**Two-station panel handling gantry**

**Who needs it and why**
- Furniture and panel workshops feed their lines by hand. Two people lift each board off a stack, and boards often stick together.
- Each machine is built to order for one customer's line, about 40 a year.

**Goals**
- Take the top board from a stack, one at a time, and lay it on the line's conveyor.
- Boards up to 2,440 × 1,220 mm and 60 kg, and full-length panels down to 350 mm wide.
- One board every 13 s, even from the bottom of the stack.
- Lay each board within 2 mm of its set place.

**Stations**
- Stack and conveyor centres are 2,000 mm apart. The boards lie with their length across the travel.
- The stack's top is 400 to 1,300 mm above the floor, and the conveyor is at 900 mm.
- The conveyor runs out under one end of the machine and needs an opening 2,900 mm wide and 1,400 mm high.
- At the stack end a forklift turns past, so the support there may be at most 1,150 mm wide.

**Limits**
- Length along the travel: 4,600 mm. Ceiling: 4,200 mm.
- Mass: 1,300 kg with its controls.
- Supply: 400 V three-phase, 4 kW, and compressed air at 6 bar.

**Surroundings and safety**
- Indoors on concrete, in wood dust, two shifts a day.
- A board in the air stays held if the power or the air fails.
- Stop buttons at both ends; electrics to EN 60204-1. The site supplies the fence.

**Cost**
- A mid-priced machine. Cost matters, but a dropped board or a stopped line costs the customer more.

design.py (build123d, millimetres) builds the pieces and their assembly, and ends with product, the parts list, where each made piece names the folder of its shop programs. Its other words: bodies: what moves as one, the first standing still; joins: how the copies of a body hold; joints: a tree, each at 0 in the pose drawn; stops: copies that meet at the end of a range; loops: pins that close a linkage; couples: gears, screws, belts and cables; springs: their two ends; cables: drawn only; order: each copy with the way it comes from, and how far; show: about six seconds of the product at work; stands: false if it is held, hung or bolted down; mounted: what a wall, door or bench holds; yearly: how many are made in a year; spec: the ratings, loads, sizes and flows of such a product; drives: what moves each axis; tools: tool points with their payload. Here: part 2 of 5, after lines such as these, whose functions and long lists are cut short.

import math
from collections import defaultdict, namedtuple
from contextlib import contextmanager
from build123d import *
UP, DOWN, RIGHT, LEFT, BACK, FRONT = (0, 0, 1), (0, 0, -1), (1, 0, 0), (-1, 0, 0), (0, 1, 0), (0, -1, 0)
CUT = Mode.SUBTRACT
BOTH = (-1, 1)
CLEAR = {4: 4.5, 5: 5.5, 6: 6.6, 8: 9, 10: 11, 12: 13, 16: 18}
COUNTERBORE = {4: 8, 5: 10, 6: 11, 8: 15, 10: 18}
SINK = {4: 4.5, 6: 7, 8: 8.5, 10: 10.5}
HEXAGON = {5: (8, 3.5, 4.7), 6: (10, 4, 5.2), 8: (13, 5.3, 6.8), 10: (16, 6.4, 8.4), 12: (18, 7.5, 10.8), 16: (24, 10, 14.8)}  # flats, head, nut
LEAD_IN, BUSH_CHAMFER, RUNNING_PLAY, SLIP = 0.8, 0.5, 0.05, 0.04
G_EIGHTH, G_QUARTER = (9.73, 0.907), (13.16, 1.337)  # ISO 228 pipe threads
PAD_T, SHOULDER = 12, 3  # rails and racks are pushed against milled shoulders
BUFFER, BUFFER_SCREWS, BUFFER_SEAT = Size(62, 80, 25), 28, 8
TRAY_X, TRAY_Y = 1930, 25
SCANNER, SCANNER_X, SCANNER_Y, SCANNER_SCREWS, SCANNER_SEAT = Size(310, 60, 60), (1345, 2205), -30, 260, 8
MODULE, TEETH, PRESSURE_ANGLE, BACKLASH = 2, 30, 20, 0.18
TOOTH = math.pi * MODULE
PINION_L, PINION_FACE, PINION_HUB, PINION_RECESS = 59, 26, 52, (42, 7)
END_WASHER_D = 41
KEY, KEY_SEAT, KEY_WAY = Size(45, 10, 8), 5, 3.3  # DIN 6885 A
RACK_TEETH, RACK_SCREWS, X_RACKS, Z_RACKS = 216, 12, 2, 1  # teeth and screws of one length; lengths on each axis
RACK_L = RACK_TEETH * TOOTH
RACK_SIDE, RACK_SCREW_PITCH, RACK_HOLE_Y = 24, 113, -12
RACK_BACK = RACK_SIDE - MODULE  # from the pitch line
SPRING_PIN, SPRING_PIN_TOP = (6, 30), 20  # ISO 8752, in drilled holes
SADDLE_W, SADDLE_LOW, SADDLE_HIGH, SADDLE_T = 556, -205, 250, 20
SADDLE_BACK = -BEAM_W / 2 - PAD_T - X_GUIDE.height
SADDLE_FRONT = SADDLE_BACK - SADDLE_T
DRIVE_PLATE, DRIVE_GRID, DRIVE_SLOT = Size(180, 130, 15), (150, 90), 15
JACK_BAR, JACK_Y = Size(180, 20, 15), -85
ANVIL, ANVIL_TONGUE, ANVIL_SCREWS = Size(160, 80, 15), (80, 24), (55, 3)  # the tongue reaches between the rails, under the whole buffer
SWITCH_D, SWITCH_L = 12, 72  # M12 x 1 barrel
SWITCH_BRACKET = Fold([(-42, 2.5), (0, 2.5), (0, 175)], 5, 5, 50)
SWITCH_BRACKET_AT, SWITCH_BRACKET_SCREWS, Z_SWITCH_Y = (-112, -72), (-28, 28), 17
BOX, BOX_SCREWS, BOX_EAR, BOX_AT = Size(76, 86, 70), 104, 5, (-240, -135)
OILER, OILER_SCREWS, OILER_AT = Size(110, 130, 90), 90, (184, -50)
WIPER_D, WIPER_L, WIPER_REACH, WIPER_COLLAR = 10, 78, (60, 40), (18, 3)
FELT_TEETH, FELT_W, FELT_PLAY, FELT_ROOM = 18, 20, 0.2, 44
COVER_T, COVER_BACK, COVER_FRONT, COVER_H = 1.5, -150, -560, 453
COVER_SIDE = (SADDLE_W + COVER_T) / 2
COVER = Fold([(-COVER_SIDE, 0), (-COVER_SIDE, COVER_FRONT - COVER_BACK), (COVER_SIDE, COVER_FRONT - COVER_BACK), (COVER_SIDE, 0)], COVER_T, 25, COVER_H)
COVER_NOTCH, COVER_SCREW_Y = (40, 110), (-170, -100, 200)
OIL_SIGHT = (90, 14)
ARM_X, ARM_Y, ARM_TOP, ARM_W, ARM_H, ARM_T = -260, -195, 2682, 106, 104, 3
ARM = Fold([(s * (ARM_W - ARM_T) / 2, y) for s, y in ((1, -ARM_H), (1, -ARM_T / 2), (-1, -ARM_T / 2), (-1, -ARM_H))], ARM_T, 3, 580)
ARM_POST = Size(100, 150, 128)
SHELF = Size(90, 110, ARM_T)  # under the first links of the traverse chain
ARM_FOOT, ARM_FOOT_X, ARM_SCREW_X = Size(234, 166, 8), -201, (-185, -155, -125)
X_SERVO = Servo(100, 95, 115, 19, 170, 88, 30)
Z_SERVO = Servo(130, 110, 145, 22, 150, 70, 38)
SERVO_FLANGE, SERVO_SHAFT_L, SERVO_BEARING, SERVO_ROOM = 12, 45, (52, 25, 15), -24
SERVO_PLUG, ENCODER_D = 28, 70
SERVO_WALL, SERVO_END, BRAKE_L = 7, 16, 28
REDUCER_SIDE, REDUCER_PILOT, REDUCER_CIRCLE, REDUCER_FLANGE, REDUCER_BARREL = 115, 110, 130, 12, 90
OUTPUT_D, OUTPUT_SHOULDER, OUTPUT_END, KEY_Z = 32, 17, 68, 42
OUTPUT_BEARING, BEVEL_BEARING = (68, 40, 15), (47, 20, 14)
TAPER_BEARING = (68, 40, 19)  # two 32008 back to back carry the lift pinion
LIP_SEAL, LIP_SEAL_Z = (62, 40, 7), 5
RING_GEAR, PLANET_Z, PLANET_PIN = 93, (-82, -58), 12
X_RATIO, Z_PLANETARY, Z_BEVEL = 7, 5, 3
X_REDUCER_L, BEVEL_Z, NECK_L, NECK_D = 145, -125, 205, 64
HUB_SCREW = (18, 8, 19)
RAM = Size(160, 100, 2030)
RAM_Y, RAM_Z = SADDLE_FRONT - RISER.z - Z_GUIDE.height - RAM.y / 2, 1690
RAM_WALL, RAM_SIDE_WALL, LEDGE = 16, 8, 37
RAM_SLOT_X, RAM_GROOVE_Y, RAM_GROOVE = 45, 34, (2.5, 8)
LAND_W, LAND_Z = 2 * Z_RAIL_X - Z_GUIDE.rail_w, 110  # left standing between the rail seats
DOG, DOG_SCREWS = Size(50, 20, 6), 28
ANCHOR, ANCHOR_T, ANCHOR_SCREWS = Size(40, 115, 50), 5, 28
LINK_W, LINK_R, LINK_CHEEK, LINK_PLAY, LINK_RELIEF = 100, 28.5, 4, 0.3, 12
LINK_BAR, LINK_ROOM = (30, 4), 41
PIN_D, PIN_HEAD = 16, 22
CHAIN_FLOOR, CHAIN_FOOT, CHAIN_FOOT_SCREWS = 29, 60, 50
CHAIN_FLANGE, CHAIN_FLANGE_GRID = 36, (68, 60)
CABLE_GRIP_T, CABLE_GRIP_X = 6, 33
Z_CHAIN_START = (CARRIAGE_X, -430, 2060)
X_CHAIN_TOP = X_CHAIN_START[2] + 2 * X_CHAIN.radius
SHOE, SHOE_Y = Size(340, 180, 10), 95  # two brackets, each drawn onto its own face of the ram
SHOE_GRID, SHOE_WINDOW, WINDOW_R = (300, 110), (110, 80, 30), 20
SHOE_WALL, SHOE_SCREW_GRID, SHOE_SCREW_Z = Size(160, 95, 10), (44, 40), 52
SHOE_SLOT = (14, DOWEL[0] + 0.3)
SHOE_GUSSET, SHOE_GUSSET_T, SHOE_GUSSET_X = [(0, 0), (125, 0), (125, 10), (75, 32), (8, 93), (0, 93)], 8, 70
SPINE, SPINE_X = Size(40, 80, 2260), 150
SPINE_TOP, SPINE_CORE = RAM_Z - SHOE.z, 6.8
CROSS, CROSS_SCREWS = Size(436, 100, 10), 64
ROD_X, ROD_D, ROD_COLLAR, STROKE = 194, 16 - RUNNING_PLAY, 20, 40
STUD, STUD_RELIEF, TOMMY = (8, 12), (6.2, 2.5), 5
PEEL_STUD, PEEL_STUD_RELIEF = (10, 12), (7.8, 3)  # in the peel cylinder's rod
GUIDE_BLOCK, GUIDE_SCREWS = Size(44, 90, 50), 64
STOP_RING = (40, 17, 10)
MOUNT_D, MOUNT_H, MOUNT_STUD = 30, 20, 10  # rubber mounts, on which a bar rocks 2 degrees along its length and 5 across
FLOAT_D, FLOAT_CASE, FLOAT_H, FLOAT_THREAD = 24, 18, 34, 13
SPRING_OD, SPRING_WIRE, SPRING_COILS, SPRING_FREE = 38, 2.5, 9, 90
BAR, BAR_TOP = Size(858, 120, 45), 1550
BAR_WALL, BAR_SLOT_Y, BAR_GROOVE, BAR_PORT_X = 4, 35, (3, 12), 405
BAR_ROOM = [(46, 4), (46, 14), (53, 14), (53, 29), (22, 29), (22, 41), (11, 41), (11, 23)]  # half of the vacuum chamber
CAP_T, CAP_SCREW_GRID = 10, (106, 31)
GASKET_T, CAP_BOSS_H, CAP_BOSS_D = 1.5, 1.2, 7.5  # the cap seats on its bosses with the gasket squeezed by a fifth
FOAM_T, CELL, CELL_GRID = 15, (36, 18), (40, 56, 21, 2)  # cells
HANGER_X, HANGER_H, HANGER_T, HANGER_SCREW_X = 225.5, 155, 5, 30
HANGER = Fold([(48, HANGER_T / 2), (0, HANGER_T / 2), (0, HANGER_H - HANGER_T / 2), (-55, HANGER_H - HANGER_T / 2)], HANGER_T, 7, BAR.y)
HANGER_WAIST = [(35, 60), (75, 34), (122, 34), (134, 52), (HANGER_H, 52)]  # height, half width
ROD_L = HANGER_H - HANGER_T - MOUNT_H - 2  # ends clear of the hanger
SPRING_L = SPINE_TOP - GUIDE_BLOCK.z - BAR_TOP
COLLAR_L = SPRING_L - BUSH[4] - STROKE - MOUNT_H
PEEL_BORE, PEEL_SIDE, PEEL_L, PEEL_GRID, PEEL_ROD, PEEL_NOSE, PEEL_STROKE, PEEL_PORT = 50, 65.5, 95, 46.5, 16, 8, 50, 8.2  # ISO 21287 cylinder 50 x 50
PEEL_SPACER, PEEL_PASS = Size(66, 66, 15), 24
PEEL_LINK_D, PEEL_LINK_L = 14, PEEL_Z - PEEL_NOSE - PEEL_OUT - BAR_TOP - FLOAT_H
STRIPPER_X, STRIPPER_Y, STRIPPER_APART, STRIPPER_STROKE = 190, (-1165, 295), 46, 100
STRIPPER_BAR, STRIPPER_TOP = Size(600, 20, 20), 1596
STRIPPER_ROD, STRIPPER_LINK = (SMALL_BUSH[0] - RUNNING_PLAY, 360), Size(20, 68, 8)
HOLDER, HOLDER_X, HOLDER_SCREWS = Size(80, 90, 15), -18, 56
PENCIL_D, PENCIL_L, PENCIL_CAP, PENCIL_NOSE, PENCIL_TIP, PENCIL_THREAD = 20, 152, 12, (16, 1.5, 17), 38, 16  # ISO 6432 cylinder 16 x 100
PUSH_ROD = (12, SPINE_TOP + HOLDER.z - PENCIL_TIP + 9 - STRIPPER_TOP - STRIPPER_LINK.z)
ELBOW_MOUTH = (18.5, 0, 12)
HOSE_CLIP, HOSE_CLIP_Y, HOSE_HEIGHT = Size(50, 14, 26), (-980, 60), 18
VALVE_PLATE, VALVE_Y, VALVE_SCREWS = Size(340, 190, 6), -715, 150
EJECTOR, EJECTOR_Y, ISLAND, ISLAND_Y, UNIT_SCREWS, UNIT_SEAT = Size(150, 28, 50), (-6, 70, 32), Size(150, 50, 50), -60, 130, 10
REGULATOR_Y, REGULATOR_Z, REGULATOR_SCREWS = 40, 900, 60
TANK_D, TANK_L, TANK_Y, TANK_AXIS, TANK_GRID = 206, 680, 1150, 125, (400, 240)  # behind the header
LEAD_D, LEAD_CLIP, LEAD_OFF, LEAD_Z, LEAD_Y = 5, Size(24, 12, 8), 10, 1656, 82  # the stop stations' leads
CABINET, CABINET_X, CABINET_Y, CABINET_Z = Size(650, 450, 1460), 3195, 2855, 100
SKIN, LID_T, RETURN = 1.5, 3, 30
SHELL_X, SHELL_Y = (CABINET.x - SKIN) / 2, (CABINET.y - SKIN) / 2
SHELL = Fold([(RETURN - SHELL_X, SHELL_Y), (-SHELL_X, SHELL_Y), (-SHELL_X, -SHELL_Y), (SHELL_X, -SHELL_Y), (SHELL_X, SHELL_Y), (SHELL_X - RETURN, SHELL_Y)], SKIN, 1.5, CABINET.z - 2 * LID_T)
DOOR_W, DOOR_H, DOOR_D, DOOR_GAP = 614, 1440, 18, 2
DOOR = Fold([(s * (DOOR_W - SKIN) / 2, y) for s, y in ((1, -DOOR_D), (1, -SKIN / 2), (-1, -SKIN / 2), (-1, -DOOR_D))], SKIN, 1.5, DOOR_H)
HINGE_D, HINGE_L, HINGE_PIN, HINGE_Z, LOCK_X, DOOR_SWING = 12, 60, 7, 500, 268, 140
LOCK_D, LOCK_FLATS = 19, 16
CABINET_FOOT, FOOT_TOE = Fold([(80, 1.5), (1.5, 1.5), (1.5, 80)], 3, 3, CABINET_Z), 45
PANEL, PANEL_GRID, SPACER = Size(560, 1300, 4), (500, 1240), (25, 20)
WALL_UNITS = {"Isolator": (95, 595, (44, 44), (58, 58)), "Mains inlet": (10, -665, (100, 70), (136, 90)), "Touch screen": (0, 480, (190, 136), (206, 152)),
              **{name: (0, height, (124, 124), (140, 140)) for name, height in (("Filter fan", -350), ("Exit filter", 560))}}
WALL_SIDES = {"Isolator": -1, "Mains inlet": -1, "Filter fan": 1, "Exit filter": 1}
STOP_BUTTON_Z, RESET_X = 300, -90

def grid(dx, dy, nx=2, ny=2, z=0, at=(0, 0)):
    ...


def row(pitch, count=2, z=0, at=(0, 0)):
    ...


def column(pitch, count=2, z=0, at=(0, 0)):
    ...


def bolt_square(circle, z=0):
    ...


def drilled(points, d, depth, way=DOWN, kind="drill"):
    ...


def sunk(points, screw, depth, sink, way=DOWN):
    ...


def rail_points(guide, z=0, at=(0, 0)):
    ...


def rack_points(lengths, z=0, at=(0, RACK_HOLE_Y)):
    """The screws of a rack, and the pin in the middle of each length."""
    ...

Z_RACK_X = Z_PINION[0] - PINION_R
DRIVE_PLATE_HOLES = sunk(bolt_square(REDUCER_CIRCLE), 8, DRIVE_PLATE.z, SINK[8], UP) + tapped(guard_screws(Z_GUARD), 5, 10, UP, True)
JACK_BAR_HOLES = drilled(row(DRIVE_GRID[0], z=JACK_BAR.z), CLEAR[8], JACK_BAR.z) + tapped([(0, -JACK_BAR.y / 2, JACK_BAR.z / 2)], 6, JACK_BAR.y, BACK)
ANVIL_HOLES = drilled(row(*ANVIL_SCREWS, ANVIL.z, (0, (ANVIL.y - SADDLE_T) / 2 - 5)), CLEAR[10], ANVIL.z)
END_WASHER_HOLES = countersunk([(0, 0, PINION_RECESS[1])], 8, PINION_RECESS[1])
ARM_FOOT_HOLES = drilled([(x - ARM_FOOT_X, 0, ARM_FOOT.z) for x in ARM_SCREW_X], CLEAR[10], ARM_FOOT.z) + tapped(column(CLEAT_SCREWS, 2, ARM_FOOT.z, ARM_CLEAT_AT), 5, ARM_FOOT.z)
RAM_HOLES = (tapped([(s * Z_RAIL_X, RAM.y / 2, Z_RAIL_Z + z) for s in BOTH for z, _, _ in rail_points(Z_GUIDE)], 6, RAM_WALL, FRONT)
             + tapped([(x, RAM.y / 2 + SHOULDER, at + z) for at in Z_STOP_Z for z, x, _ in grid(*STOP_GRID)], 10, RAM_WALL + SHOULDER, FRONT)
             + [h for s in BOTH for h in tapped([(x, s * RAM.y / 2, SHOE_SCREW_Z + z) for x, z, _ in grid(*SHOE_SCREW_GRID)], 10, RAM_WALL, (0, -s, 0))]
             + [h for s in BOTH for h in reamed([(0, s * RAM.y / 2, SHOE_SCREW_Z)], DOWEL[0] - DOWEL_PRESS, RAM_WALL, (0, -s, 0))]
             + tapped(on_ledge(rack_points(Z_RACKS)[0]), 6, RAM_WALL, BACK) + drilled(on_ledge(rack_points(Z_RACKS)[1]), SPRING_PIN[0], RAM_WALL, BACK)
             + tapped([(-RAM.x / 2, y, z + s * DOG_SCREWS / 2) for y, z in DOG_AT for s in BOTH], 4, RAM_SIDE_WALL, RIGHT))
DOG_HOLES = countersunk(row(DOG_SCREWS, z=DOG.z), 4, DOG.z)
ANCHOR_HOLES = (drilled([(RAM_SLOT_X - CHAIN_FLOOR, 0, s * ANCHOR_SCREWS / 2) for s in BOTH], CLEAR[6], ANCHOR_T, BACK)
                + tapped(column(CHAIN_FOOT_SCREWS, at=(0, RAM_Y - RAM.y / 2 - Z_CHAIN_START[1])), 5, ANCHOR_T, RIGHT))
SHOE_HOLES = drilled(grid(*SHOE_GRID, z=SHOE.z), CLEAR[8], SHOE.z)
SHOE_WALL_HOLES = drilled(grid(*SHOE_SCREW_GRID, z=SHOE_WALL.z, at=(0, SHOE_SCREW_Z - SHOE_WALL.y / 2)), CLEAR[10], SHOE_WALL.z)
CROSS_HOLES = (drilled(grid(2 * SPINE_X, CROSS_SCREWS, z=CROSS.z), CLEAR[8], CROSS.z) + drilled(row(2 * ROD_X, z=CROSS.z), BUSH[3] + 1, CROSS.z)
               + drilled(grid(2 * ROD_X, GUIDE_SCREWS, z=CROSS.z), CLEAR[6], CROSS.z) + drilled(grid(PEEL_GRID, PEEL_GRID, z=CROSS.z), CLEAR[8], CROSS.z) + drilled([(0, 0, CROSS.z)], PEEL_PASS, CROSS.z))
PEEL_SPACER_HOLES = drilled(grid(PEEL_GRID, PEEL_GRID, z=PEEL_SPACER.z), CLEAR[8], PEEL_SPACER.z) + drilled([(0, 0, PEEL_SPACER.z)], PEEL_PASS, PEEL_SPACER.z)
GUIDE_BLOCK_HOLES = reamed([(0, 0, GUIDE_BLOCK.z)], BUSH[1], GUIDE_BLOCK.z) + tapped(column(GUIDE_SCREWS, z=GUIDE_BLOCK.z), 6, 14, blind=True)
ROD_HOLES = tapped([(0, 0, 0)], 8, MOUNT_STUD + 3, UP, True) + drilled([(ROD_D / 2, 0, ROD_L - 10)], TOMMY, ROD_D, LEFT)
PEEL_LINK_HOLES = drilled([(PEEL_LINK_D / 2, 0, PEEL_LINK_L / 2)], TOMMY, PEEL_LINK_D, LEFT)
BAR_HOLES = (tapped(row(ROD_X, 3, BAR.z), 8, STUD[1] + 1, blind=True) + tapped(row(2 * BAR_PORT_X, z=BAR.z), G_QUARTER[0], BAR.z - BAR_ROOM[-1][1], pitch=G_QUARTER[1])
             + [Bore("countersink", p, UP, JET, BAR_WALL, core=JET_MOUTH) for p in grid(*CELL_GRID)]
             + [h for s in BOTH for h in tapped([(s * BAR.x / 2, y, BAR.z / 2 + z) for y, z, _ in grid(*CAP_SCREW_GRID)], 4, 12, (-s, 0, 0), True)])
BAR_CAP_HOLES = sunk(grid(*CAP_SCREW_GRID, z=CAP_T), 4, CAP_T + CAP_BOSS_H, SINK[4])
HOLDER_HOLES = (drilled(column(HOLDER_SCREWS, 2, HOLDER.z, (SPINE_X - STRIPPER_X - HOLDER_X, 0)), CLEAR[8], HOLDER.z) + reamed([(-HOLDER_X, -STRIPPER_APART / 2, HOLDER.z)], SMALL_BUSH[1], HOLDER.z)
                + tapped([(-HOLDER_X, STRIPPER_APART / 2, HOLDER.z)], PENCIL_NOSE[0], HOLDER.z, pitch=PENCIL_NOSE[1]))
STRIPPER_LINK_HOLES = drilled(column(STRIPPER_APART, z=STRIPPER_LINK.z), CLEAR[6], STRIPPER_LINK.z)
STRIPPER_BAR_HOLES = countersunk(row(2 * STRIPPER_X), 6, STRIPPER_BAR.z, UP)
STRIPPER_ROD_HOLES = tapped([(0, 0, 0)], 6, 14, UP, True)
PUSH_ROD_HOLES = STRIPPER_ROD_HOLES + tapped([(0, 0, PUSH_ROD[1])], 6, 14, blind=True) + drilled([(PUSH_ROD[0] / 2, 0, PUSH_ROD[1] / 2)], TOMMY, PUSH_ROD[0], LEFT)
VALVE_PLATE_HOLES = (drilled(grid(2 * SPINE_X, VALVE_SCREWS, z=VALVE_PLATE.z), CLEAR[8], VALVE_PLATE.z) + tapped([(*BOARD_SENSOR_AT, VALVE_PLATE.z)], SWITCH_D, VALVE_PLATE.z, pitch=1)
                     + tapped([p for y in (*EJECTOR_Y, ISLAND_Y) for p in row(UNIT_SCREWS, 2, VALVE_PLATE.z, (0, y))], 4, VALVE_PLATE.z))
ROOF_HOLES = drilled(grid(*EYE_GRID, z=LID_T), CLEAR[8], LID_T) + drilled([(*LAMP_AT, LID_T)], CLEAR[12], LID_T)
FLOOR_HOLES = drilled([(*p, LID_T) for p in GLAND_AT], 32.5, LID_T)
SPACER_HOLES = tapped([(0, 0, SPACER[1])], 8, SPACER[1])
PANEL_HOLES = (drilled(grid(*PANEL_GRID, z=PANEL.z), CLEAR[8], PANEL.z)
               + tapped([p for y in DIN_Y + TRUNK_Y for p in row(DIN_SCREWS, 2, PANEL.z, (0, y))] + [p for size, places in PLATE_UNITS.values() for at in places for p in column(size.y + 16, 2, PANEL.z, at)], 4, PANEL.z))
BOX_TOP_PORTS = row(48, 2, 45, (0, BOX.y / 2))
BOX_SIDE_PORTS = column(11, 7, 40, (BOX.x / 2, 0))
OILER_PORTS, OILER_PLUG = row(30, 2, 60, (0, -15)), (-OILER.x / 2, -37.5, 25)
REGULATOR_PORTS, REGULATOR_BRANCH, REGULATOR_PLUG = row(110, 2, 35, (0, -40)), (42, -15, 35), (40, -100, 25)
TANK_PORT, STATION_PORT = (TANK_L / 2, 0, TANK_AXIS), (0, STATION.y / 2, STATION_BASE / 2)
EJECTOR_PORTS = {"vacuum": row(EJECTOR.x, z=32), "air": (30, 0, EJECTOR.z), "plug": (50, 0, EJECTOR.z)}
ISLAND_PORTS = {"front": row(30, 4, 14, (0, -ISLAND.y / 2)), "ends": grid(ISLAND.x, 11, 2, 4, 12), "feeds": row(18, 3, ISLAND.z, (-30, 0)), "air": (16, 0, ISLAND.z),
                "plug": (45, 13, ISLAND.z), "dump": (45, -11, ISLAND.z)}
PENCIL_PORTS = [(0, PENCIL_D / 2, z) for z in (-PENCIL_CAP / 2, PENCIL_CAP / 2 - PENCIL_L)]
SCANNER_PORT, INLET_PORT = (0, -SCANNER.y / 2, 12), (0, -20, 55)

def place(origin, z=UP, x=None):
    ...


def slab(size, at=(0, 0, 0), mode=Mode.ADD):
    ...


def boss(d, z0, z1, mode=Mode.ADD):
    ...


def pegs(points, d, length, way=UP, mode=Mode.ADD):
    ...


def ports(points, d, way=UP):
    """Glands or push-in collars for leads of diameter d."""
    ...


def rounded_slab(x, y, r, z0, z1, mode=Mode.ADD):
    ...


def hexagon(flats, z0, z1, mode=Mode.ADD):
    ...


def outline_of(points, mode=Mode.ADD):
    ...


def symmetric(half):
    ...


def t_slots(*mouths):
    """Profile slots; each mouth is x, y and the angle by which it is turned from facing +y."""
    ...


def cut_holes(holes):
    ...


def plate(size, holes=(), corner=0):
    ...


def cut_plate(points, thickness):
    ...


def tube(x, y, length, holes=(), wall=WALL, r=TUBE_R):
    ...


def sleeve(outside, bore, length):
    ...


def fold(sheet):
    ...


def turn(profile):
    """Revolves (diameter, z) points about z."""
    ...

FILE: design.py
def make_drive_plate():
    with BuildPart() as piece:
        with BuildSketch():
            RectangleRounded(DRIVE_PLATE.x, DRIVE_PLATE.y, 5)
            Circle(REDUCER_PILOT / 2, mode=CUT)
            with GridLocations(*DRIVE_GRID, 2, 2):
                SlotOverall(DRIVE_SLOT, CLEAR[10], rotation=90, mode=CUT)
        extrude(amount=DRIVE_PLATE.z)
        chamfer(piece.edges().filter_by(GeomType.CIRCLE).group_by(SortBy.RADIUS)[-1].sort_by(Axis.Z)[-1], LEAD_IN)
        cut_holes(DRIVE_PLATE_HOLES)
    return piece.part


def make_jack_bar():
    return plate(JACK_BAR, JACK_BAR_HOLES)


def make_anvil():
    (width, reach), x, y = ANVIL_TONGUE, ANVIL.x / 2, ANVIL.y / 2
    with BuildPart() as anvil:
        with BuildSketch() as outline:
            outline_of(symmetric([(width / 2, -y - reach), (width / 2, -y), (x, -y), (x, y)]))
            fillet(outline.vertices(), 5)
        extrude(amount=ANVIL.z)
        cut_holes(ANVIL_HOLES)
    return anvil.part


def gear_outline(teeth):
    radius, pressure = MODULE * teeth / 2, math.radians(PRESSURE_ANGLE)
    base, root, tip = radius * math.cos(pressure), radius - 1.25 * MODULE, radius + MODULE

    def flank(r, side):
        roll = math.acos(min(base / r, 1))
        angle = (TOOTH / 2 - BACKLASH) / (2 * radius) + math.tan(pressure) - pressure - math.tan(roll) + roll
        return r * math.cos(angle), side * r * math.sin(angle)

    with BuildSketch() as tooth:
        with BuildLine():
            for s in BOTH:
                ThreePointArc(flank(base, s), flank(radius, s), flank(tip, s))
            Line(flank(tip, -1), flank(tip, 1))
            Polyline(flank(base, 1), flank(root - 1, 1), flank(root - 1, -1), flank(base, -1))
        make_face()
    with BuildSketch() as outline:
        Circle(root)
        with PolarLocations(0, teeth):
            add(tooth.sketch)
    return outline.sketch


def make_pinion():
    with BuildPart() as pinion:
        extrude(Plane.XY.offset(PINION_L - PINION_FACE) * gear_outline(TEETH), PINION_FACE)
        boss(PINION_HUB, 0, PINION_L - PINION_FACE)
        boss(OUTPUT_D, 0, PINION_L, CUT)
        chamfer(pinion.edges().group_by(Axis.Z)[0], LEAD_IN)
        boss(PINION_RECESS[0], PINION_L - PINION_RECESS[1], PINION_L, CUT)
        slab((OUTPUT_D / 2 + KEY_WAY, KEY.y, PINION_L), ((OUTPUT_D / 2 + KEY_WAY) / 2, 0, 0), CUT)
    return pinion.part


def make_end_washer():
    with BuildPart() as washer:
        boss(END_WASHER_D, 0, PINION_RECESS[1])
        chamfer(washer.edges().group_by(Axis.Z)[-1], LEAD_IN)
        cut_holes(END_WASHER_HOLES)
    return washer.part


def make_switch_bracket():
    x, apart = SWITCH_BRACKET_SCREWS
    with BuildPart() as bracket:
        fold(SWITCH_BRACKET)
        pegs([(x, 0, s * apart / 2) for s in BOTH], CLEAR[6], SWITCH_BRACKET.t, BACK, CUT)
        pegs(column(2 * Z_SWITCH_Y, at=(-SWITCH_BRACKET.t / 2, SADDLE_FRONT - RAM_Y)), SWITCH_D + 0.5, SWITCH_BRACKET.t, RIGHT, CUT)
    return bracket.part


def make_carriage_cover():
    middle = SADDLE_LOW + COVER_H / 2
    with BuildPart() as cover:
        fold(COVER)
        with Locations((0, 0, -middle)):
            Box(2 * SADDLE_W, 2 * COVER_NOTCH[0], COVER_NOTCH[1], mode=CUT)  # lets the buffers reach the saddle
        with BuildSketch(Plane(place((COVER_SIDE, SADDLE_FRONT - OILER.z / 2 - COVER_BACK, OILER_AT[1] + OILER_PORTS[0][1] - OILER.y / 2 - middle), RIGHT, UP))):
            SlotOverall(*OIL_SIGHT)  # shows the oil level
        extrude(amount=COVER_T, both=True, mode=CUT)
        pegs([(-SADDLE_W, SADDLE_BACK - SADDLE_T / 2 - COVER_BACK, y - middle) for y in COVER_SCREW_Y], CLEAR[5] + 0.5, 2 * SADDLE_W, RIGHT, CUT)
    return cover.part


def make_chain_arm():
    mouths = [place((ARM_W / 2, X_CHAIN_TOP - ARM_TOP, TRAY_Y - ARM_Y), LEFT), place((0, 0, Z_CHAIN_START[1] - ARM_Y), FRONT)]
    with BuildPart() as arm:
        fold(ARM)
        with BuildSketch(*[Plane(mouth) for mouth in mouths]):
            RectangleRounded(LINK_ROOM + 6, LINK_W - 3 * LINK_CHEEK, 5)  # wider than the opening of the chain's flange, which guards the cables from the edge
            with GridLocations(*CHAIN_FLANGE_GRID, 2, 2):
                Circle(CLEAR[5] / 2)
        extrude(amount=ARM_T, mode=CUT)
    return arm.part


def make_arm_cap():
    return plate((ARM_W, ARM_H, ARM_T), corner=ARM.r + ARM_T)


def make_chain_shelf():
    return plate(SHELF, corner=3)


def make_arm_post():
    return tube(*ARM_POST, wall=ARM_T, r=2 * ARM_T)


def make_arm_foot():
    return plate(ARM_FOOT, ARM_FOOT_HOLES, 8)


# ---- Ram
def ram_section():
    """As extruded, with stock on its back and on the rack's ledge."""
    with BuildSketch() as section:
        with Locations((0, SHOULDER / 2)):
            RectangleRounded(RAM.x, RAM.y + SHOULDER, 3)
        with Locations((RAM.x / 2, (RAM.y - RAM_WALL) / 2)):
            RectangleRounded(2 * LEDGE, RAM_WALL + 2 * SHOULDER, 1)  # carries the rack
        RectangleRounded(RAM.x - 2 * RAM_SIDE_WALL, RAM.y - 2 * RAM_WALL, 6, mode=CUT)
        with GridLocations(RAM.x, 0, 2, 1):
            with Locations((0, -RAM_GROOVE_Y), (0, 0)):
                Rectangle(2 * RAM_GROOVE[0], RAM_GROOVE[1], mode=CUT)
        with Locations((-RAM.x / 2, RAM_GROOVE_Y)):
            Rectangle(2 * RAM_GROOVE[0], RAM_GROOVE[1], mode=CUT)
        t_slots(*[(s * RAM_SLOT_X, -RAM.y / 2, 180) for s in BOTH])
    return section.sketch


def make_ram():
    with BuildPart() as ram:
        extrude(ram_section(), RAM.z)
        with GridLocations(LAND_W + RAM.x, 0, 2, 1):
            slab((RAM.x, SHOULDER, RAM.z), (0, (RAM.y + SHOULDER) / 2, 0), CUT)  # rail seats
        slab((RAM.x, SHOULDER, LAND_Z), (0, (RAM.y + SHOULDER) / 2, 0), CUT)  # shoe seat
        slab((RACK_SIDE, SHOULDER, RAM.z), (Z_RACK_X - RACK_BACK + RACK_SIDE / 2, (RAM.y - SHOULDER) / 2 - RAM_WALL, 0), CUT)  # rack seat
        cut_holes(RAM_HOLES)
    return ram.part


def make_switch_dog():
    return plate(DOG, DOG_HOLES)


def make_chain_anchor():
    with BuildPart() as anchor:
        with BuildSketch():
            outline_of([(0, 0), (ANCHOR.x, 0), (ANCHOR.x, ANCHOR_T), (ANCHOR_T, ANCHOR_T), (ANCHOR_T, ANCHOR.y), (0, ANCHOR.y)])
        extrude(amount=ANCHOR.z / 2, both=True)
        cut_holes(ANCHOR_HOLES)
    return anchor.part


# ---- Suction frame
def make_shoe_plate():
    width, height, y = SHOE_WINDOW
    with BuildPart() as shoe:
        with BuildSketch():
            RectangleRounded(SHOE.x, SHOE.y, 10)
            with Locations((0, y)):
                RectangleRounded(width, height, WINDOW_R, mode=CUT)
        extrude(amount=SHOE.z)
        cut_holes(SHOE_HOLES)
    return shoe.part


def make_shoe_wall():
    with BuildPart() as wall:
        with BuildSketch():
            Rectangle(SHOE_WALL.x, SHOE_WALL.y)
            with Locations((0, SHOE_SCREW_Z - SHOE_WALL.y / 2)):
                SlotOverall(*SHOE_SLOT, rotation=90, mode=CUT)
        extrude(amount=SHOE_WALL.z)
        cut_holes(SHOE_WALL_HOLES)
    return wall.part


def make_shoe_gusset():
    return cut_plate(SHOE_GUSSET, SHOE_GUSSET_T)


def spine_section():  # slotted profile 40 x 80, slot 8
    with BuildSketch() as section:
        RectangleRounded(SPINE.x, SPINE.y, 3)
        t_slots((0, SPINE.y / 2, 0), (0, -SPINE.y / 2, 180), *[(s * SPINE.x / 2, k * SPINE.y / 4, -90 * s) for s in BOTH for k in BOTH])
        with GridLocations(0, SPINE.y / 2, 1, 2):
            Circle(SPINE_CORE / 2, mode=CUT)
        outline_of(symmetric([(4, -13), (10, -8), (17, -8), (17, 8), (10, 8), (4, 13)]), CUT)
        with GridLocations(SPINE.x - 10.5, SPINE.y - 10.5, 2, 2):
            RectangleRounded(5.5, 5.5, 1, mode=CUT)
    return section.sketch


def make_spine():
    with BuildPart() as spine:
        extrude(spine_section(), SPINE.z / 2, both=True)
    return spine.part


def make_cross_plate():
    return plate(CROSS, CROSS_HOLES, 5)


def make_guide_block():
    with BuildPart() as block:
        slab(GUIDE_BLOCK)
        cut_holes(GUIDE_BLOCK_HOLES)
        chamfer(block.edges().filter_by(GeomType.CIRCLE).group_by(SortBy.RADIUS)[-1], BUSH_CHAMFER)
    return block.part


def stud_profile(shoulder, way, stud=STUD, undercut=STUD_RELIEF):
    """A threaded stud, from its tip to the shoulder that it stands on."""
    (d, length), (neck, relief) = stud, undercut
    return [(dia, shoulder + way * z) for dia, z in ((0, length), (d - 2, length), (d, length - 1), (d, relief), (neck, relief), (neck, 0))]


def make_hanger_rod():
    with BuildPart() as rod:
        turn([(0, 0), (ROD_COLLAR, 0), (ROD_COLLAR, COLLAR_L), (ROD_D, COLLAR_L), (ROD_D, ROD_L - 1), (ROD_D - 2, ROD_L), (0, ROD_L)])
        cut_holes(ROD_HOLES)
    return rod.part


def make_peel_link():
    with BuildPart() as link:
        turn([*stud_profile(0, -1), (PEEL_LINK_D, 0), (PEEL_LINK_D, PEEL_LINK_L), *stud_profile(PEEL_LINK_L, 1, PEEL_STUD, PEEL_STUD_RELIEF)[::-1]])
        cut_holes(PEEL_LINK_HOLES)
    return link.part


def make_hanger_spring():
    return sleeve(SPRING_OD, SPRING_OD - 2 * SPRING_WIRE, SPRING_L)


def make_stop_ring():
    return sleeve(*STOP_RING)


def make_hanger():
    with BuildPart() as hanger:
        fold(HANGER)
        with BuildSketch(Plane.YZ):
            for s in BOTH:
                outline_of([(y, s * z) for y, z in (*HANGER_WAIST, (HANGER_H, BAR.y / 2))])
        extrude(amount=BAR.y, both=True, mode=CUT)
        pegs([(HANGER_SCREW_X, 0, s * BAR_SLOT_Y) for s in BOTH], CLEAR[6], HANGER_T, BACK, CUT)
    return hanger.part


def bar_outline():
    with BuildSketch() as outline:
        RectangleRounded(BAR.y, BAR.z, 2)
        depth, width = BAR_GROOVE
        radius = (depth ** 2 + width ** 2 / 4) / (2 * depth)
        with GridLocations(BAR.y + 2 * (radius - depth), 0, 2, 1):
            Circle(radius, mode=CUT)
    return outline.sketch


def bar_section():
    with BuildSketch() as section:
        with Locations((0, BAR.z / 2)):
            add(bar_outline())
        outline_of(symmetric(BAR_ROOM), CUT)
        t_slots(*[(s * BAR_SLOT_Y, BAR.z, 0) for s in BOTH])
    return section.sketch


def make_suction_bar():
    with BuildPart() as bar:
        extrude(Plane.YZ * bar_section(), BAR.x / 2, both=True)
        cut_holes(BAR_HOLES)
    return bar.part


def make_bar_cap():
    with BuildPart() as cap:
        extrude(bar_outline(), CAP_T)
        pegs(grid(*CAP_SCREW_GRID), CAP_BOSS_D, CAP_BOSS_H, DOWN)
        cut_holes(BAR_CAP_HOLES)
    return cap.part


def make_cap_gasket():
    with BuildPart() as gasket:
        extrude(bar_outline(), GASKET_T)
        pegs(grid(*CAP_SCREW_GRID), CAP_BOSS_D + 0.5, GASKET_T, UP, CUT)
    return gasket.part


def make_foam_face():
    with BuildPart() as foam:
        with BuildSketch():
            RectangleRounded(BAR.x + 2 * (CAP_BOSS_H + CAP_T), BAR.y, 4)
            with GridLocations(*CELL_GRID):
                SlotOverall(*CELL, rotation=90, mode=CUT)
        extrude(amount=FOAM_T)
    return foam.part


def make_peel_spacer():
    return plate(PEEL_SPACER, PEEL_SPACER_HOLES)


def make_stripper_holder():
    return plate(HOLDER, HOLDER_HOLES)


def make_stripper_link():
    return plate(STRIPPER_LINK, STRIPPER_LINK_HOLES)


def make_stripper_bar():
    return plate(STRIPPER_BAR, STRIPPER_BAR_HOLES)


def make_stripper_rod():
    with BuildPart() as rod:
        boss(STRIPPER_ROD[0], 0, STRIPPER_ROD[1])
        chamfer(rod.edges().filter_by(GeomType.CIRCLE), 0.4)
        cut_holes(STRIPPER_ROD_HOLES)
    return rod.part


def make_push_rod():
    with BuildPart() as rod:
        boss(PUSH_ROD[0], 0, PUSH_ROD[1])
        cut_holes(PUSH_ROD_HOLES)
    return rod.part


def make_valve_plate():
    return plate(VALVE_PLATE, VALVE_PLATE_HOLES, 5)


# ---- Cabinet
def wall_place(name):
    """A unit's seat on the outside of the shell, or of the door."""
    along, height = WALL_UNITS[name][:2]
    if name == "Touch screen":
        return place((along, 0, height), BACK, LEFT)
    side = WALL_SIDES[name]
    return place((side * CABINET.x / 2, along, height), (side, 0, 0), (0, side, 0))


def wall_cut_out(name):
    window, screws = WALL_UNITS[name][2:]
    with BuildSketch(Plane(wall_place(name))) as cut_out:
        RectangleRounded(*window, 3)
        with GridLocations(*screws, 2, 2):
            Circle(CLEAR[4] / 2)
    extrude(cut_out.sketch, -SKIN, mode=CUT)


def make_cabinet_shell():
    with BuildPart() as shell:
        fold(SHELL)
        for name in WALL_SIDES:
            wall_cut_out(name)
    return shell.part


def make_cabinet_door():
    with BuildPart() as door:
        fold(DOOR)
        wall_cut_out("Touch screen")
        pegs([(x, 0, STOP_BUTTON_Z) for x in (0, RESET_X)], 22.3, SKIN, FRONT, CUT)
        with BuildSketch(Plane(place((LOCK_X, 0, 0), FRONT))):
            Circle(LOCK_D / 2 + 0.15)
            Rectangle(LOCK_FLATS + 0.3, 2 * LOCK_D, mode=Mode.INTERSECT)
        extrude(amount=SKIN, mode=CUT)
    return door.part


def make_door_rim():
    with BuildPart() as rim:
        with BuildSketch() as outline:
            Rectangle(DOOR_W - 2 * SKIN, DOOR_D - SKIN, align=(Align.CENTER, Align.MAX))
            fillet(outline.vertices().group_by(Axis.Y)[-1], DOOR.r + 0.5)
        extrude(amount=SKIN)
    return rim.part


def make_cabinet_lintel():
    return plate((2 * (SHELL_X - RETURN), RETURN, SKIN))


def make_cabinet_sole():  # for an M10 floor anchor
    side = FOOT_TOE - CABINET_FOOT.t
    return plate((side, side, LID_T), drilled([(0, 0, LID_T)], CLEAR[10], LID_T), 4)


def make_cabinet_roof():
    return plate((CABINET.x, CABINET.y, LID_T), ROOF_HOLES, 3)

def make_cabinet_floor():
    return plate((CABINET.x, CABINET.y, LID_T), FLOOR_HOLES, 3)


def make_cabinet_foot():
    top, half = CABINET_FOOT.path[0][0], CABINET_Z / 2
    with BuildPart() as foot:
        fold(CABINET_FOOT)
        with BuildSketch(Plane.XZ, Plane.YZ):
            outline_of([(FOOT_TOE, -half), (top, -half), (top, half)])
        extrude(amount=CABINET_FOOT.t, both=True, mode=CUT)
    return foot.part


def make_panel_spacer():
    with BuildPart() as spacer:
        boss(SPACER[0], 0, SPACER[1])
        cut_holes(SPACER_HOLES)
    return spacer.part


def make_mounting_plate():
    return plate(PANEL, PANEL_HOLES, 5)


# ---- Bought: guides
def rail_bar(guide, length, play=0.0, mode=Mode.ADD):
    w, n, h = guide.rail_w / 2 + play, guide.waist / 2 + play, guide.rail_h
    with BuildSketch(Plane.YZ) as section:
        outline_of(symmetric([(w, -play), (w, h * 0.45), (n, h * 0.58), (n, h * 0.68), (w, h * 0.8), (w, h * 0.95 + play), (w - h * 0.05, h + play)]))
    extrude(section.sketch, length / 2, both=True, mode=mode)


def make_rail(guide):
    with BuildPart() as rail:
        rail_bar(guide, guide.length)
        with Locations(*rail_points(guide, guide.rail_h)):
            CounterBoreHole(guide.hole / 2, guide.head / 2, guide.sink, guide.rail_h)
    return rail.part


def make_block(guide):
    tall = guide.height - guide.gap
    with BuildPart() as block:
        slab((guide.steel, guide.body, tall), (0, 0, guide.gap))
        slab((guide.steel, guide.width, guide.flange), (0, 0, guide.height - guide.flange))
        slab((guide.over, guide.body * 0.97, tall * 0.95), (0, 0, guide.gap))  # end caps with wipers
        pegs([(guide.over / 2, 0, guide.height - 7)], 6, 7, RIGHT)  # grease nipple
        rail_bar(guide, guide.over, 0.15, CUT)
        pegs(grid(guide.bx, guide.by, z=guide.height), guide.thread, guide.flange, DOWN, CUT)
    return block.part


def make_rack(lengths):
    slope, (bolts, pins) = math.tan(math.radians(PRESSURE_ANGLE)), rack_points(lengths, RACK_SIDE)
    with BuildPart() as rack:
        with BuildSketch():
            with Locations((0, MODULE - RACK_SIDE / 2)):
                Rectangle(lengths * RACK_L, RACK_SIDE)
            with GridLocations(TOOTH, 0, lengths * RACK_TEETH + 1, 1):
                outline_of(symmetric([(TOOTH / 4 + y * slope, y) for y in (-1.25 * MODULE, 1.25 * MODULE)]), CUT)
        extrude(amount=RACK_SIDE)
        cut_holes(sunk(bolts, 6, RACK_SIDE, SINK[6]) + drilled(pins, SPRING_PIN[0], RACK_SIDE))
    return rack.part


def make_bar_mount():
    with BuildPart() as mount:
        boss(MOUNT_D, 0, MOUNT_H)
        boss(STUD[0], -MOUNT_STUD, MOUNT_H + MOUNT_STUD)
    return mount.part


def make_floating_joint():
    with BuildPart() as joint:
        boss(STUD[0], -STUD[1], 0)
        boss(FLOAT_D, 0, FLOAT_CASE)  # holds the ball, level with the middle of the bar's mounts
        hexagon(HEXAGON[8][0], FLOAT_CASE, FLOAT_H)
        boss(STUD[0], FLOAT_H - FLOAT_THREAD, FLOAT_H, CUT)
    return joint.part


def make_buffer():
    with BuildPart() as buffer:
        slab(BUFFER)
        chamfer(buffer.edges().group_by(Axis.Z)[-1], 3)
        cut_holes(sunk(column(BUFFER_SCREWS, z=BUFFER.z), 6, BUFFER.z, BUFFER.z - BUFFER_SEAT))
    return buffer.part


def make_bush(bore, outside, length, flange, thick):
    with BuildPart() as bush:
        boss(outside, thick - length, 0)
        boss(flange, 0, thick)
        boss(bore, thick - length, thick, CUT)
        rims = bush.edges().filter_by(GeomType.CIRCLE).group_by(Axis.Z)
        chamfer(rims[0] + rims[-1], 0.4)
    return bush.part


NECK = place((0, NECK_L, BEVEL_Z), FRONT)  # the lift motor's seat on its reducer


def sun_d(ratio):
    return RING_GEAR / (ratio - 1)


def planet_points(ratio, z=0):
    return [tuple(Vector((RING_GEAR + sun_d(ratio)) / 4, 0, z).rotate(Axis.Z, 120 * k)) for k in range(3)]


def make_bearing(outside, bore, width):
    with BuildPart() as bearing:
        shield = (outside - bore) / 4
        turn([(bore, 0), (bore + shield, 0), (bore + shield, 1), (outside - shield, 1), (outside - shield, 0), (outside, 0),
              (outside, width), (outside - shield, width), (outside - shield, width - 1), (bore + shield, width - 1), (bore + shield, width), (bore, width)])
    return bearing.part


def make_taper_bearing():
    outside, bore, width = TAPER_BEARING
    with BuildPart() as bearing:
        turn([(bore, 0), (bore + 14, 0), (bore + 14, 2), (outside - 5, 2), (outside - 5, 4.5), (outside, 4.5),
              (outside, width), (outside - 11, width), (outside - 11, width - 1), (bore, width - 1)])
    return bearing.part


def planetary_case():
    rounded_slab(REDUCER_SIDE, REDUCER_SIDE, 8, -REDUCER_FLANGE, 0)
    turn([(0, -REDUCER_BARREL), (REDUCER_PILOT - SLIP, -REDUCER_BARREL), (REDUCER_PILOT - SLIP, 11), (REDUCER_PILOT - 2, 12), (0, 12)])
    boss(62, 4, 12, CUT)  # lip seal
    boss(OUTPUT_BEARING[0], -44, 4, CUT)
    boss(RING_GEAR, -REDUCER_BARREL, -44, CUT)
    pegs(bolt_square(REDUCER_CIRCLE), 8, REDUCER_FLANGE, DOWN, CUT)


def motor_seat(servo):
    boss(servo.pilot, 0, 5, CUT)
    boss(62, 5, 31, CUT)
    pegs(bolt_square(servo.circle), 8, 15, UP, CUT)
    pegs([HUB_SCREW], 12, servo.side, BACK, CUT)  # the key's way to the clamp screw


def clamp_hub(servo):
    x, y, z = HUB_SCREW
    boss(56, 10, 28)
    boss(OUTPUT_BEARING[1] - SLIP, 28, 53)
    boss(servo.shaft, 10, SERVO_SHAFT_L + 2, CUT)
    slab((30, 1.5, 18), (15, 0, 10), CUT)
    pegs([HUB_SCREW], COUNTERBORE[6], 25, BACK, CUT)
    pegs([HUB_SCREW], CLEAR[6], y, FRONT, CUT)
    pegs([(x, 0, z)], 6, 25, FRONT, CUT)


def make_inline_case():
    with BuildPart() as adapter:
        rounded_slab(X_SERVO.side, X_SERVO.side, 6, 0, X_REDUCER_L - REDUCER_BARREL)
        motor_seat(X_SERVO)
        boss(OUTPUT_BEARING[0], 31, X_REDUCER_L, CUT)
    with BuildPart() as case:
        planetary_case()
        with Locations((0, 0, -X_REDUCER_L)):
            add(adapter.part)
    return case.part


def make_angle_case():
    with BuildPart() as neck:
        rounded_slab(Z_SERVO.side, Z_SERVO.side, 8, 0, 15)
        turn([(0, 15), (100, 15), (NECK_D, 48), (NECK_D, NECK_L - 40), (0, NECK_L - 40)])
        motor_seat(Z_SERVO)
    with BuildPart() as case:
        planetary_case()
        rounded_slab(REDUCER_PILOT, REDUCER_PILOT, 20, BEVEL_Z - 55, -REDUCER_BARREL)
        with Locations(NECK):
            add(neck.part)
            boss(BEVEL_BEARING[0], 31, NECK_L, CUT)
        boss(98, BEVEL_Z - 35, BEVEL_Z + 20, CUT)
        boss(BEVEL_BEARING[0], BEVEL_Z - 50, -REDUCER_BARREL, CUT)
    return case.part


def make_carrier(ratio):
    with BuildPart() as carrier:
        journal, shaft = OUTPUT_BEARING[1] - SLIP, OUTPUT_D - 0.02
        turn([(0, -56), (84, -56), (84, -46), (journal, -46), (journal, OUTPUT_SHOULDER), (shaft, OUTPUT_SHOULDER), (shaft, OUTPUT_END - 1), (shaft - 2, OUTPUT_END), (0, OUTPUT_END)])
        pegs(planet_points(ratio, -56), PLANET_PIN, 28, DOWN)
        with BuildSketch(Plane(place((OUTPUT_D / 2 - KEY_SEAT, 0, KEY_Z), RIGHT, UP))):
            SlotOverall(KEY.x, KEY.y)
        extrude(amount=KEY.z, mode=CUT)
        boss(8, OUTPUT_END - 19, OUTPUT_END, CUT)
    return carrier.part


def make_planet(ratio):
    return sleeve((RING_GEAR - sun_d(ratio)) / 2 - 0.4, PLANET_PIN, PLANET_Z[1] - PLANET_Z[0])


def make_sun_shaft():
    with BuildPart() as shaft:
        boss(sun_d(X_RATIO), 53, X_REDUCER_L + PLANET_Z[1] + 1)
        clamp_hub(X_SERVO)
    return shaft.part


def make_bevel_wheel():
    with BuildPart() as wheel:
        boss(sun_d(Z_PLANETARY), 1 - REDUCER_BARREL, PLANET_Z[1] + 1)
        boss(BEVEL_BEARING[1] - SLIP, BEVEL_Z - 49, 1 - REDUCER_BARREL)
        turn([(0, BEVEL_Z + 10.3), (20 * Z_BEVEL, BEVEL_Z + 10.3), (30 * Z_BEVEL, BEVEL_Z + 15.3), (30 * Z_BEVEL, BEVEL_Z + 19), (0, BEVEL_Z + 19)])
    return wheel.part


def make_bevel_pinion():
    with BuildPart() as shaft:
        boss(BEVEL_BEARING[1] - SLIP, 53, NECK_L - 15 * Z_BEVEL)
        turn([(0, NECK_L - 15 * Z_BEVEL), (30, NECK_L - 15 * Z_BEVEL), (20, NECK_L - 10 * Z_BEVEL), (0, NECK_L - 10 * Z_BEVEL)])
        clamp_hub(Z_SERVO)
    return shaft.part


def servo_plugs(servo):
    """The mouths of the power plug and of the encoder plug."""
    return (0, servo.side / 2 + SERVO_PLUG, 25 - servo.length), (0, ENCODER_D / 2 + SERVO_PLUG, -servo.length - servo.cap / 2)


def make_motor_frame(servo):
    plug = servo_plugs(servo)[0]
    with BuildPart() as frame:
        with BuildSketch() as outline:
            Rectangle(servo.side, servo.side)
            chamfer(outline.vertices(), 0.3 * servo.side)
        extrude(amount=-servo.length)
        chamfer(frame.edges().group_by(Axis.Z)[0], 4)
        with PolarLocations(servo.side / 2, 4):
            with GridLocations(0, servo.side / 8, 1, 3):
                slab((4, 4, servo.length - 70), (0, 0, 45 - servo.length), CUT)  # cooling grooves
        rounded_slab(servo.side, servo.side, 8, -SERVO_FLANGE, 0)
        boss(servo.pilot - SLIP, 0, 4)
        pegs([plug], 28, SERVO_PLUG, FRONT)  # keyed M23 plug
        ports([plug], 12, BACK)
        boss(servo.side - 2 * SERVO_WALL, SERVO_END - servo.length, SERVO_ROOM, CUT)
        boss(SERVO_BEARING[0], -servo.length, -6, CUT)
        boss(SERVO_BEARING[1] + 1, -6, 4, CUT)
        pegs(bolt_square(servo.circle), CLEAR[8], SERVO_FLANGE, DOWN, CUT)
    return frame.part


def make_stator(servo):
    with BuildPart() as stator:
        with BuildSketch(Plane.XY.offset(SERVO_ROOM - 6)):
            Circle(servo.side / 2 - SERVO_WALL)
            Circle(servo.side / 4 + 0.5, mode=CUT)
            with PolarLocations(servo.side * 0.3, 12):
                Rectangle(servo.side * 0.14, 3, mode=CUT)
        extrude(amount=-servo.stack)
    return stator.part


def make_rotor(servo):
    with BuildPart() as rotor:
        boss(servo.shaft, 0, SERVO_SHAFT_L)
        chamfer(rotor.edges().group_by(Axis.Z)[-1], 1)
        boss(SERVO_BEARING[1] - SLIP, -servo.length, 0)
        boss(servo.side / 2, SERVO_ROOM - 6 - servo.stack, SERVO_ROOM - 6)  # magnets
        boss(9, -servo.length - 10, -servo.length)
        boss(40, -servo.length - 12, -servo.length - 10)  # code disc
    return rotor.part


def make_encoder(servo):
    plug, end = servo_plugs(servo)[1], -servo.length - servo.cap
    with BuildPart() as encoder:
        boss(ENCODER_D, end, -servo.length)
        fillet(encoder.edges().group_by(Axis.Z)[0], 4)
        pegs([plug], 18, SERVO_PLUG + 4, FRONT)  # keyed M17 plug
        ports([plug], 8, BACK)
        boss(ENCODER_D - 8, -servo.length - 14, -servo.length, CUT)
        boss(ENCODER_D - 8, end + 4, -servo.length - 16, CUT)  # leaves the reading board
    return encoder.part


def make_lip_seal():
    return sleeve(*LIP_SEAL)


def make_brake(servo):
    return sleeve(servo.side - 2 * SERVO_WALL, SERVO_BEARING[1] + 1, BRAKE_L)


def make_key():
    with BuildPart() as key:
        with BuildSketch():
            SlotOverall(KEY.x, KEY.y)
        extrude(amount=KEY.z)
        chamfer(key.edges().group_by(Axis.Z)[0] + key.edges().group_by(Axis.Z)[-1], 0.5)
    return key.part


# ---- Bought: cable chain. A link's fork is at x = 0, its tongue at the pitch; it bends toward +z
LINK_INSIDE = LINK_W - 2 * (2 * LINK_CHEEK + LINK_PLAY)


def chain_cheeks(x0, x1, fork=None, tongue=None):
    """Both side plates from x0 to x1, in three layers: the fork's, the tongue's and the web between."""
    inner = LINK_INSIDE / 2
    for y, thick, own, hole in ((inner, LINK_CHEEK, tongue, PIN_D + 2 * LINK_PLAY), (inner + LINK_CHEEK, LINK_PLAY, None, 0), (LINK_W / 2 - LINK_CHEEK, LINK_CHEEK, fork, PIN_D)):
        with BuildSketch(Plane.XZ.offset(y), Plane.XZ.offset(-y - thick)) as layer:
            with Locations(((x0 + x1) / 2, 0)):
                Rectangle(x1 - x0, 2 * LINK_R)
            for eye in (fork, tongue):
                if eye is not None:
                    with Locations((eye, 0)):
                        if eye == own:
                            Circle(LINK_R)
                        Circle(hole / 2 if eye == own else LINK_R + 1, mode=CUT)
        extrude(layer.sketch, thick)


def make_chain_link(chain):
    with BuildPart() as link:
        chain_cheeks(LINK_RELIEF, chain.pitch - LINK_RELIEF, 0, chain.pitch)
        with Locations(*[(chain.pitch / 2, 0, s * (LINK_ROOM + LINK_BAR[1]) / 2) for s in BOTH]):
            Box(LINK_BAR[0], LINK_INSIDE, LINK_BAR[1])
    return link.part


def make_chain_pins():
    with BuildPart() as pins:
        for s in BOTH:
            pegs([(0, s * LINK_W / 2, 0)], PIN_D, 2 * LINK_CHEEK, (0, -s, 0))
            pegs([(0, s * LINK_W / 2, 0)], PIN_HEAD, 1.5, (0, s, 0))
    return pins.part


def make_chain_foot():
    with BuildPart() as foot:
        chain_cheeks(-CHAIN_FOOT - 20, -LINK_RELIEF, tongue=0)
        slab((40, LINK_W, LINK_CHEEK), (-CHAIN_FOOT, 0, -CHAIN_FLOOR))
        pegs(column(CHAIN_FOOT_SCREWS, 2, -CHAIN_FLOOR, (-CHAIN_FOOT, 0)), CLEAR[5], LINK_CHEEK, UP, CUT)
    return foot.part


def make_chain_flange():
    with BuildPart() as flange:
        chain_cheeks(LINK_RELIEF, CHAIN_FLANGE, fork=0)
        with BuildSketch(Plane(place((CHAIN_FLANGE, 0, 0), LEFT, UP))):
            RectangleRounded(CHAIN_FLANGE_GRID[0] + 14, LINK_W, 4)
            Rectangle(LINK_ROOM, LINK_INSIDE, mode=CUT)
            with GridLocations(*CHAIN_FLANGE_GRID, 2, 2):
                Circle(CLEAR[5] / 2, mode=CUT)
        extrude(amount=LINK_CHEEK)
    return flange.part


def make_cable_clamp(chain):
    with BuildPart() as clamp:
        Box(CABLE_GRIP_T, LINK_INSIDE, LINK_ROOM)
        for lane, d in chain.lanes.values():
            with Locations((0, lane, 0)):
                Box(CABLE_GRIP_T, d, d + 8, mode=CUT)
    return clamp.part


# ---- Bought: air
def make_peel_cylinder():
    cap = 2 * PEEL_PORT
    with BuildPart() as body:
        for side, z0, z1 in ((PEEL_SIDE, 0, cap), (PEEL_SIDE - 0.6, cap, PEEL_L - cap), (PEEL_SIDE, PEEL_L - cap, PEEL_L)):
            rounded_slab(side, side, 5.5, z0, z1)
        with PolarLocations(PEEL_SIDE / 2, 3, 0, 270):
            slab((9, 5.2, PEEL_L - 2 * cap), (0, 0, cap), CUT)  # sensor grooves
        pegs(grid(PEEL_GRID, PEEL_GRID), 6.8, PEEL_L, UP, CUT)
        pegs(grid(PEEL_GRID, PEEL_GRID, z=PEEL_L), 8, 12, DOWN, CUT)
        pegs([(0, -PEEL_SIDE / 2, z) for z in (PEEL_PORT, PEEL_L - PEEL_PORT)], G_EIGHTH[0], 7.5, BACK, CUT)
        boss(PEEL_ROD + 0.2, cap, PEEL_L, CUT)
        boss(PEEL_BORE, cap, PEEL_L - cap, CUT)
    return body.part


def make_peel_piston():
    top, low = PEEL_L + PEEL_NOSE, 2 * PEEL_PORT + 0.1
    with BuildPart() as rod:
        boss(PEEL_ROD, low, top)
        boss(PEEL_BORE - 0.2, low, PEEL_L - 2 * PEEL_PORT - PEEL_STROKE - 0.1)
        boss(PEEL_STUD[0], top - 14, top, CUT)
        with GridLocations(23, 0, 2, 1):
            slab((10, PEEL_ROD, PEEL_NOSE - 1), (0, 0, PEEL_L + 1), CUT)  # spanner flats
    return rod.part


def make_pencil_cylinder():
    nose, _, nose_l = PENCIL_NOSE
    with BuildPart() as body:
        for z in (-PENCIL_CAP, -PENCIL_L):
            boss(PENCIL_D, z, z + PENCIL_CAP)
        chamfer(body.edges().filter_by(GeomType.CIRCLE), 0.5)
        boss(17.3, PENCIL_CAP - PENCIL_L, -PENCIL_CAP)
        turn([(0, 0), (nose, 0), (nose, nose_l - 0.9), (nose - 1.8, nose_l), (0, nose_l)])
        slab((12, 16, 8), (0, 0, -PENCIL_L - 8))
        for d, mode in ((16, Mode.ADD), (6, CUT)):
            pegs([(-6, 0, -PENCIL_L - 8)], d, 12, RIGHT, mode)  # rear eye
        boss(16, PENCIL_CAP - PENCIL_L, -PENCIL_CAP, CUT)
        boss(6.2, -PENCIL_CAP, nose_l, CUT)
        pegs(PENCIL_PORTS, 5, 5, FRONT, CUT)
    return body.part


def make_pencil_piston():
    low, shoulder = PENCIL_CAP - PENCIL_L + 0.1, PENCIL_TIP - PENCIL_THREAD
    with BuildPart() as rod:
        boss(6, low, PENCIL_TIP)
        chamfer(rod.edges().group_by(Axis.Z)[-1], 0.6)
        boss(15.8, low, -PENCIL_CAP - STRIPPER_STROKE - 0.1)
        with GridLocations(10, 0, 2, 1):
            slab((5, 6, 4.5), (0, 0, shoulder - 4.5), CUT)  # spanner flats
    return rod.part


def make_air_elbow():
    reach, _, height = ELBOW_MOUTH
    with BuildPart() as elbow:
        boss(5, -4, 0)
        hexagon(8, 0, 4)
        rounded_slab(10.5, 10.5, 3, 4, height + 5.25)
        pegs([(0, 0, height)], 10, reach - 2.2, RIGHT)
        pegs([(0, 0, height)], 8, reach, RIGHT)  # release collar
        pegs([(-2, 0, height)], 4.2, reach + 2, RIGHT, CUT)
        boss(2.5, -4, height, CUT)
    return elbow.part


def make_hose_clip():
    with BuildPart() as clip:
        slab(HOSE_CLIP, (HOSE_CLIP.x / 2 - 10, 0, 0))
        slab((28, HOSE_CLIP.y, 9), (22, 0, HOSE_HEIGHT - 4.5), CUT)
        boss(CLEAR[8], 0, HOSE_CLIP.z, CUT)
    return clip.part


def make_hose_fitting():
    with BuildPart() as fitting:
        boss(G_QUARTER[0], -7, 0)
        hexagon(16, 0, 5.5)
        boss(13.8, 5.5, 18.5)
        boss(12, 18.5, 21)
        boss(6, -7, 21, CUT)
        boss(8.2, 2.5, 21, CUT)
    return fitting.part


def make_air_fitting():
    with BuildPart() as fitting:
        boss(G_EIGHTH[0], -6, 0)
        hexagon(13, 0, 5)
        boss(11.8, 5, 16.5)
        boss(10, 16.5, 19)
        boss(4.5, -6, 19, CUT)
        boss(6.2, 2, 19, CUT)
    return fitting.part


def make_ejector():
    with BuildPart() as ejector:
        rounded_slab(EJECTOR.x, EJECTOR.y, 3, 0, EJECTOR.z)
        slab((30, 24, 10), (-38, 0, EJECTOR.z))  # vacuum switch
        pegs([(0, 0, EJECTOR.z)], 18, 12)  # silencer
        for s, point in zip(BOTH, EJECTOR_PORTS["vacuum"]):
            ports([point], 8, (s, 0, 0))
        ports([EJECTOR_PORTS["air"]], 6)
        ports([EJECTOR_PORTS["plug"]], 4)
        cut_holes(sunk(row(UNIT_SCREWS, z=EJECTOR.z), 4, EJECTOR.z, EJECTOR.z - UNIT_SEAT))
    return ejector.part


def make_valve_island():
    with BuildPart() as island:
        rounded_slab(ISLAND.x, ISLAND.y, 3, 0, ISLAND.z)
        with GridLocations(24, ISLAND.y, 4, 2):
            slab((1.5, 6, ISLAND.z / 2), (0, 0, ISLAND.z / 2), CUT)  # seams between its five valves
        ports(ISLAND_PORTS["front"], 6, FRONT)
        ports(ISLAND_PORTS["ends"][:4], 4, LEFT)
        ports(ISLAND_PORTS["ends"][4:], 4, RIGHT)
        ports(ISLAND_PORTS["feeds"], 6)
        ports([ISLAND_PORTS["air"]], 12)
        ports([ISLAND_PORTS["plug"], ISLAND_PORTS["dump"]], 4)
        cut_holes(sunk(row(UNIT_SCREWS, z=ISLAND.z), 4, ISLAND.z, ISLAND.z - UNIT_SEAT))
    return island.part


def make_filter_regulator():
    (_, y, z), width = REGULATOR_PORTS[0], 2 * REGULATOR_PORTS[1][0]
    with BuildPart() as unit:
        slab((80, 60, BOX_EAR), (0, -20, 0))
        slab((width, 50, 56), (0, y, BOX_EAR))
        pegs([(0, y, z)], 36, 70, BACK)  # knob
        pegs([(0, y, z)], 44, 130, FRONT)  # bowl
        pegs([(0, y, z)], 40, 42)  # gauge
        pegs([REGULATOR_PLUG], 26, 40, BACK)  # pressure switch
        ports([REGULATOR_PLUG], LEAD_D, FRONT)
        ports([REGULATOR_BRANCH], 12, BACK)
        for s, point in zip(BOTH, REGULATOR_PORTS):
            ports([point], 12, (s, 0, 0))
        pegs(row(REGULATOR_SCREWS), CLEAR[5], BOX_EAR, UP, CUT)
    return unit.part


def make_air_receiver():
    with BuildPart() as tank:
        with BuildSketch(Plane.XY.offset(TANK_AXIS)):
            for wall, mode in ((0, Mode.ADD), (2, CUT)):
                RectangleRounded(TANK_L - 2 * wall, TANK_D - 2 * wall, 70 - wall, mode=mode)
            split(bisect_by=Plane.XZ)
        revolve(axis=Axis((0, 0, TANK_AXIS), RIGHT))
        with GridLocations(TANK_GRID[0], 0, 2, 1):
            slab((30, TANK_GRID[1] + 30, BOX_EAR))  # feet
            slab((30, 24, TANK_AXIS - TANK_D / 2 + 1))
        ports([TANK_PORT], 12, RIGHT)
        pegs([(0, 1 - TANK_D / 2, TANK_AXIS)], 16, 20, FRONT)  # drain cock
        pegs(grid(*TANK_GRID), CLEAR[6], BOX_EAR, UP, CUT)
    return tank.part


def make_lubricator():
    top = OILER_PORTS[0][1]
    with BuildPart() as pump:
        slab((OILER.x, 60, BOX_EAR), (0, -20, 0))
        slab((OILER.x, 45, OILER.z), (0, top - 22.5, 0))
        pegs([(0, top, OILER.z / 2 + 2)], 80, OILER.y, FRONT)  # tank
        ports(OILER_PORTS, 4, BACK)
        ports([OILER_PLUG], 4, LEFT)
        pegs(row(OILER_SCREWS), CLEAR[6], BOX_EAR, UP, CUT)
    return pump.part


def make_rack_wiper():
    d, thick = WIPER_COLLAR
    with BuildPart() as wiper:
        boss(WIPER_D, -FELT_PLAY, WIPER_L)
        pegs([(0, 0, -FELT_PLAY - thick), (0, 0, FELT_W + FELT_PLAY)], d, thick)
        ports([(0, 0, WIPER_L)], 4)
        boss(3, FELT_W / 2 - 2, WIPER_L, CUT)
        pegs([(0, 0, FELT_W / 2)], 2, WIPER_D, RIGHT, CUT)  # oil way into the felt
    return wiper.part


def make_wiper_felt():
    with BuildPart() as felt:
        extrude(gear_outline(FELT_TEETH), FELT_W)
        boss(WIPER_D + FELT_PLAY / 2, 0, FELT_W, CUT)
    return felt.part


# ---- Bought: electrics on the gantry
def make_barrel_sensor():
    with BuildPart() as sensor:
        boss(SWITCH_D, 0, SWITCH_L)
        ports([(0, 0, SWITCH_L)], 4)
    return sensor.part


def make_stack_scanner():
    with BuildPart() as scanner:
        rounded_slab(SCANNER.x, SCANNER.y, 5, 0, SCANNER.z)
        slab((200, 30, 1), (0, 0, SCANNER.z - 1), CUT)  # window
        ports([SCANNER_PORT], 5, FRONT)
        cut_holes(sunk(row(SCANNER_SCREWS, z=SCANNER.z), 5, SCANNER.z, SCANNER.z - SCANNER_SEAT))
    return scanner.part


def make_junction_box():
    with BuildPart() as box:
        rounded_slab(BOX.x, BOX.y, 5, 0, BOX.z)
        rounded_slab(20, BOX_SCREWS + 16, 4, 0, BOX_EAR)
        rounded_slab(BOX.x - 6, BOX.y - 6, 2, 3, BOX.z - 3, CUT)
        slab((20, 70, 30), (0, 0, 3))  # terminals
        ports(BOX_TOP_PORTS, 10, BACK)
        ports(BOX_SIDE_PORTS, 4, RIGHT)
        pegs(column(BOX_SCREWS), CLEAR[6], BOX_EAR, UP, CUT)
    return box.part
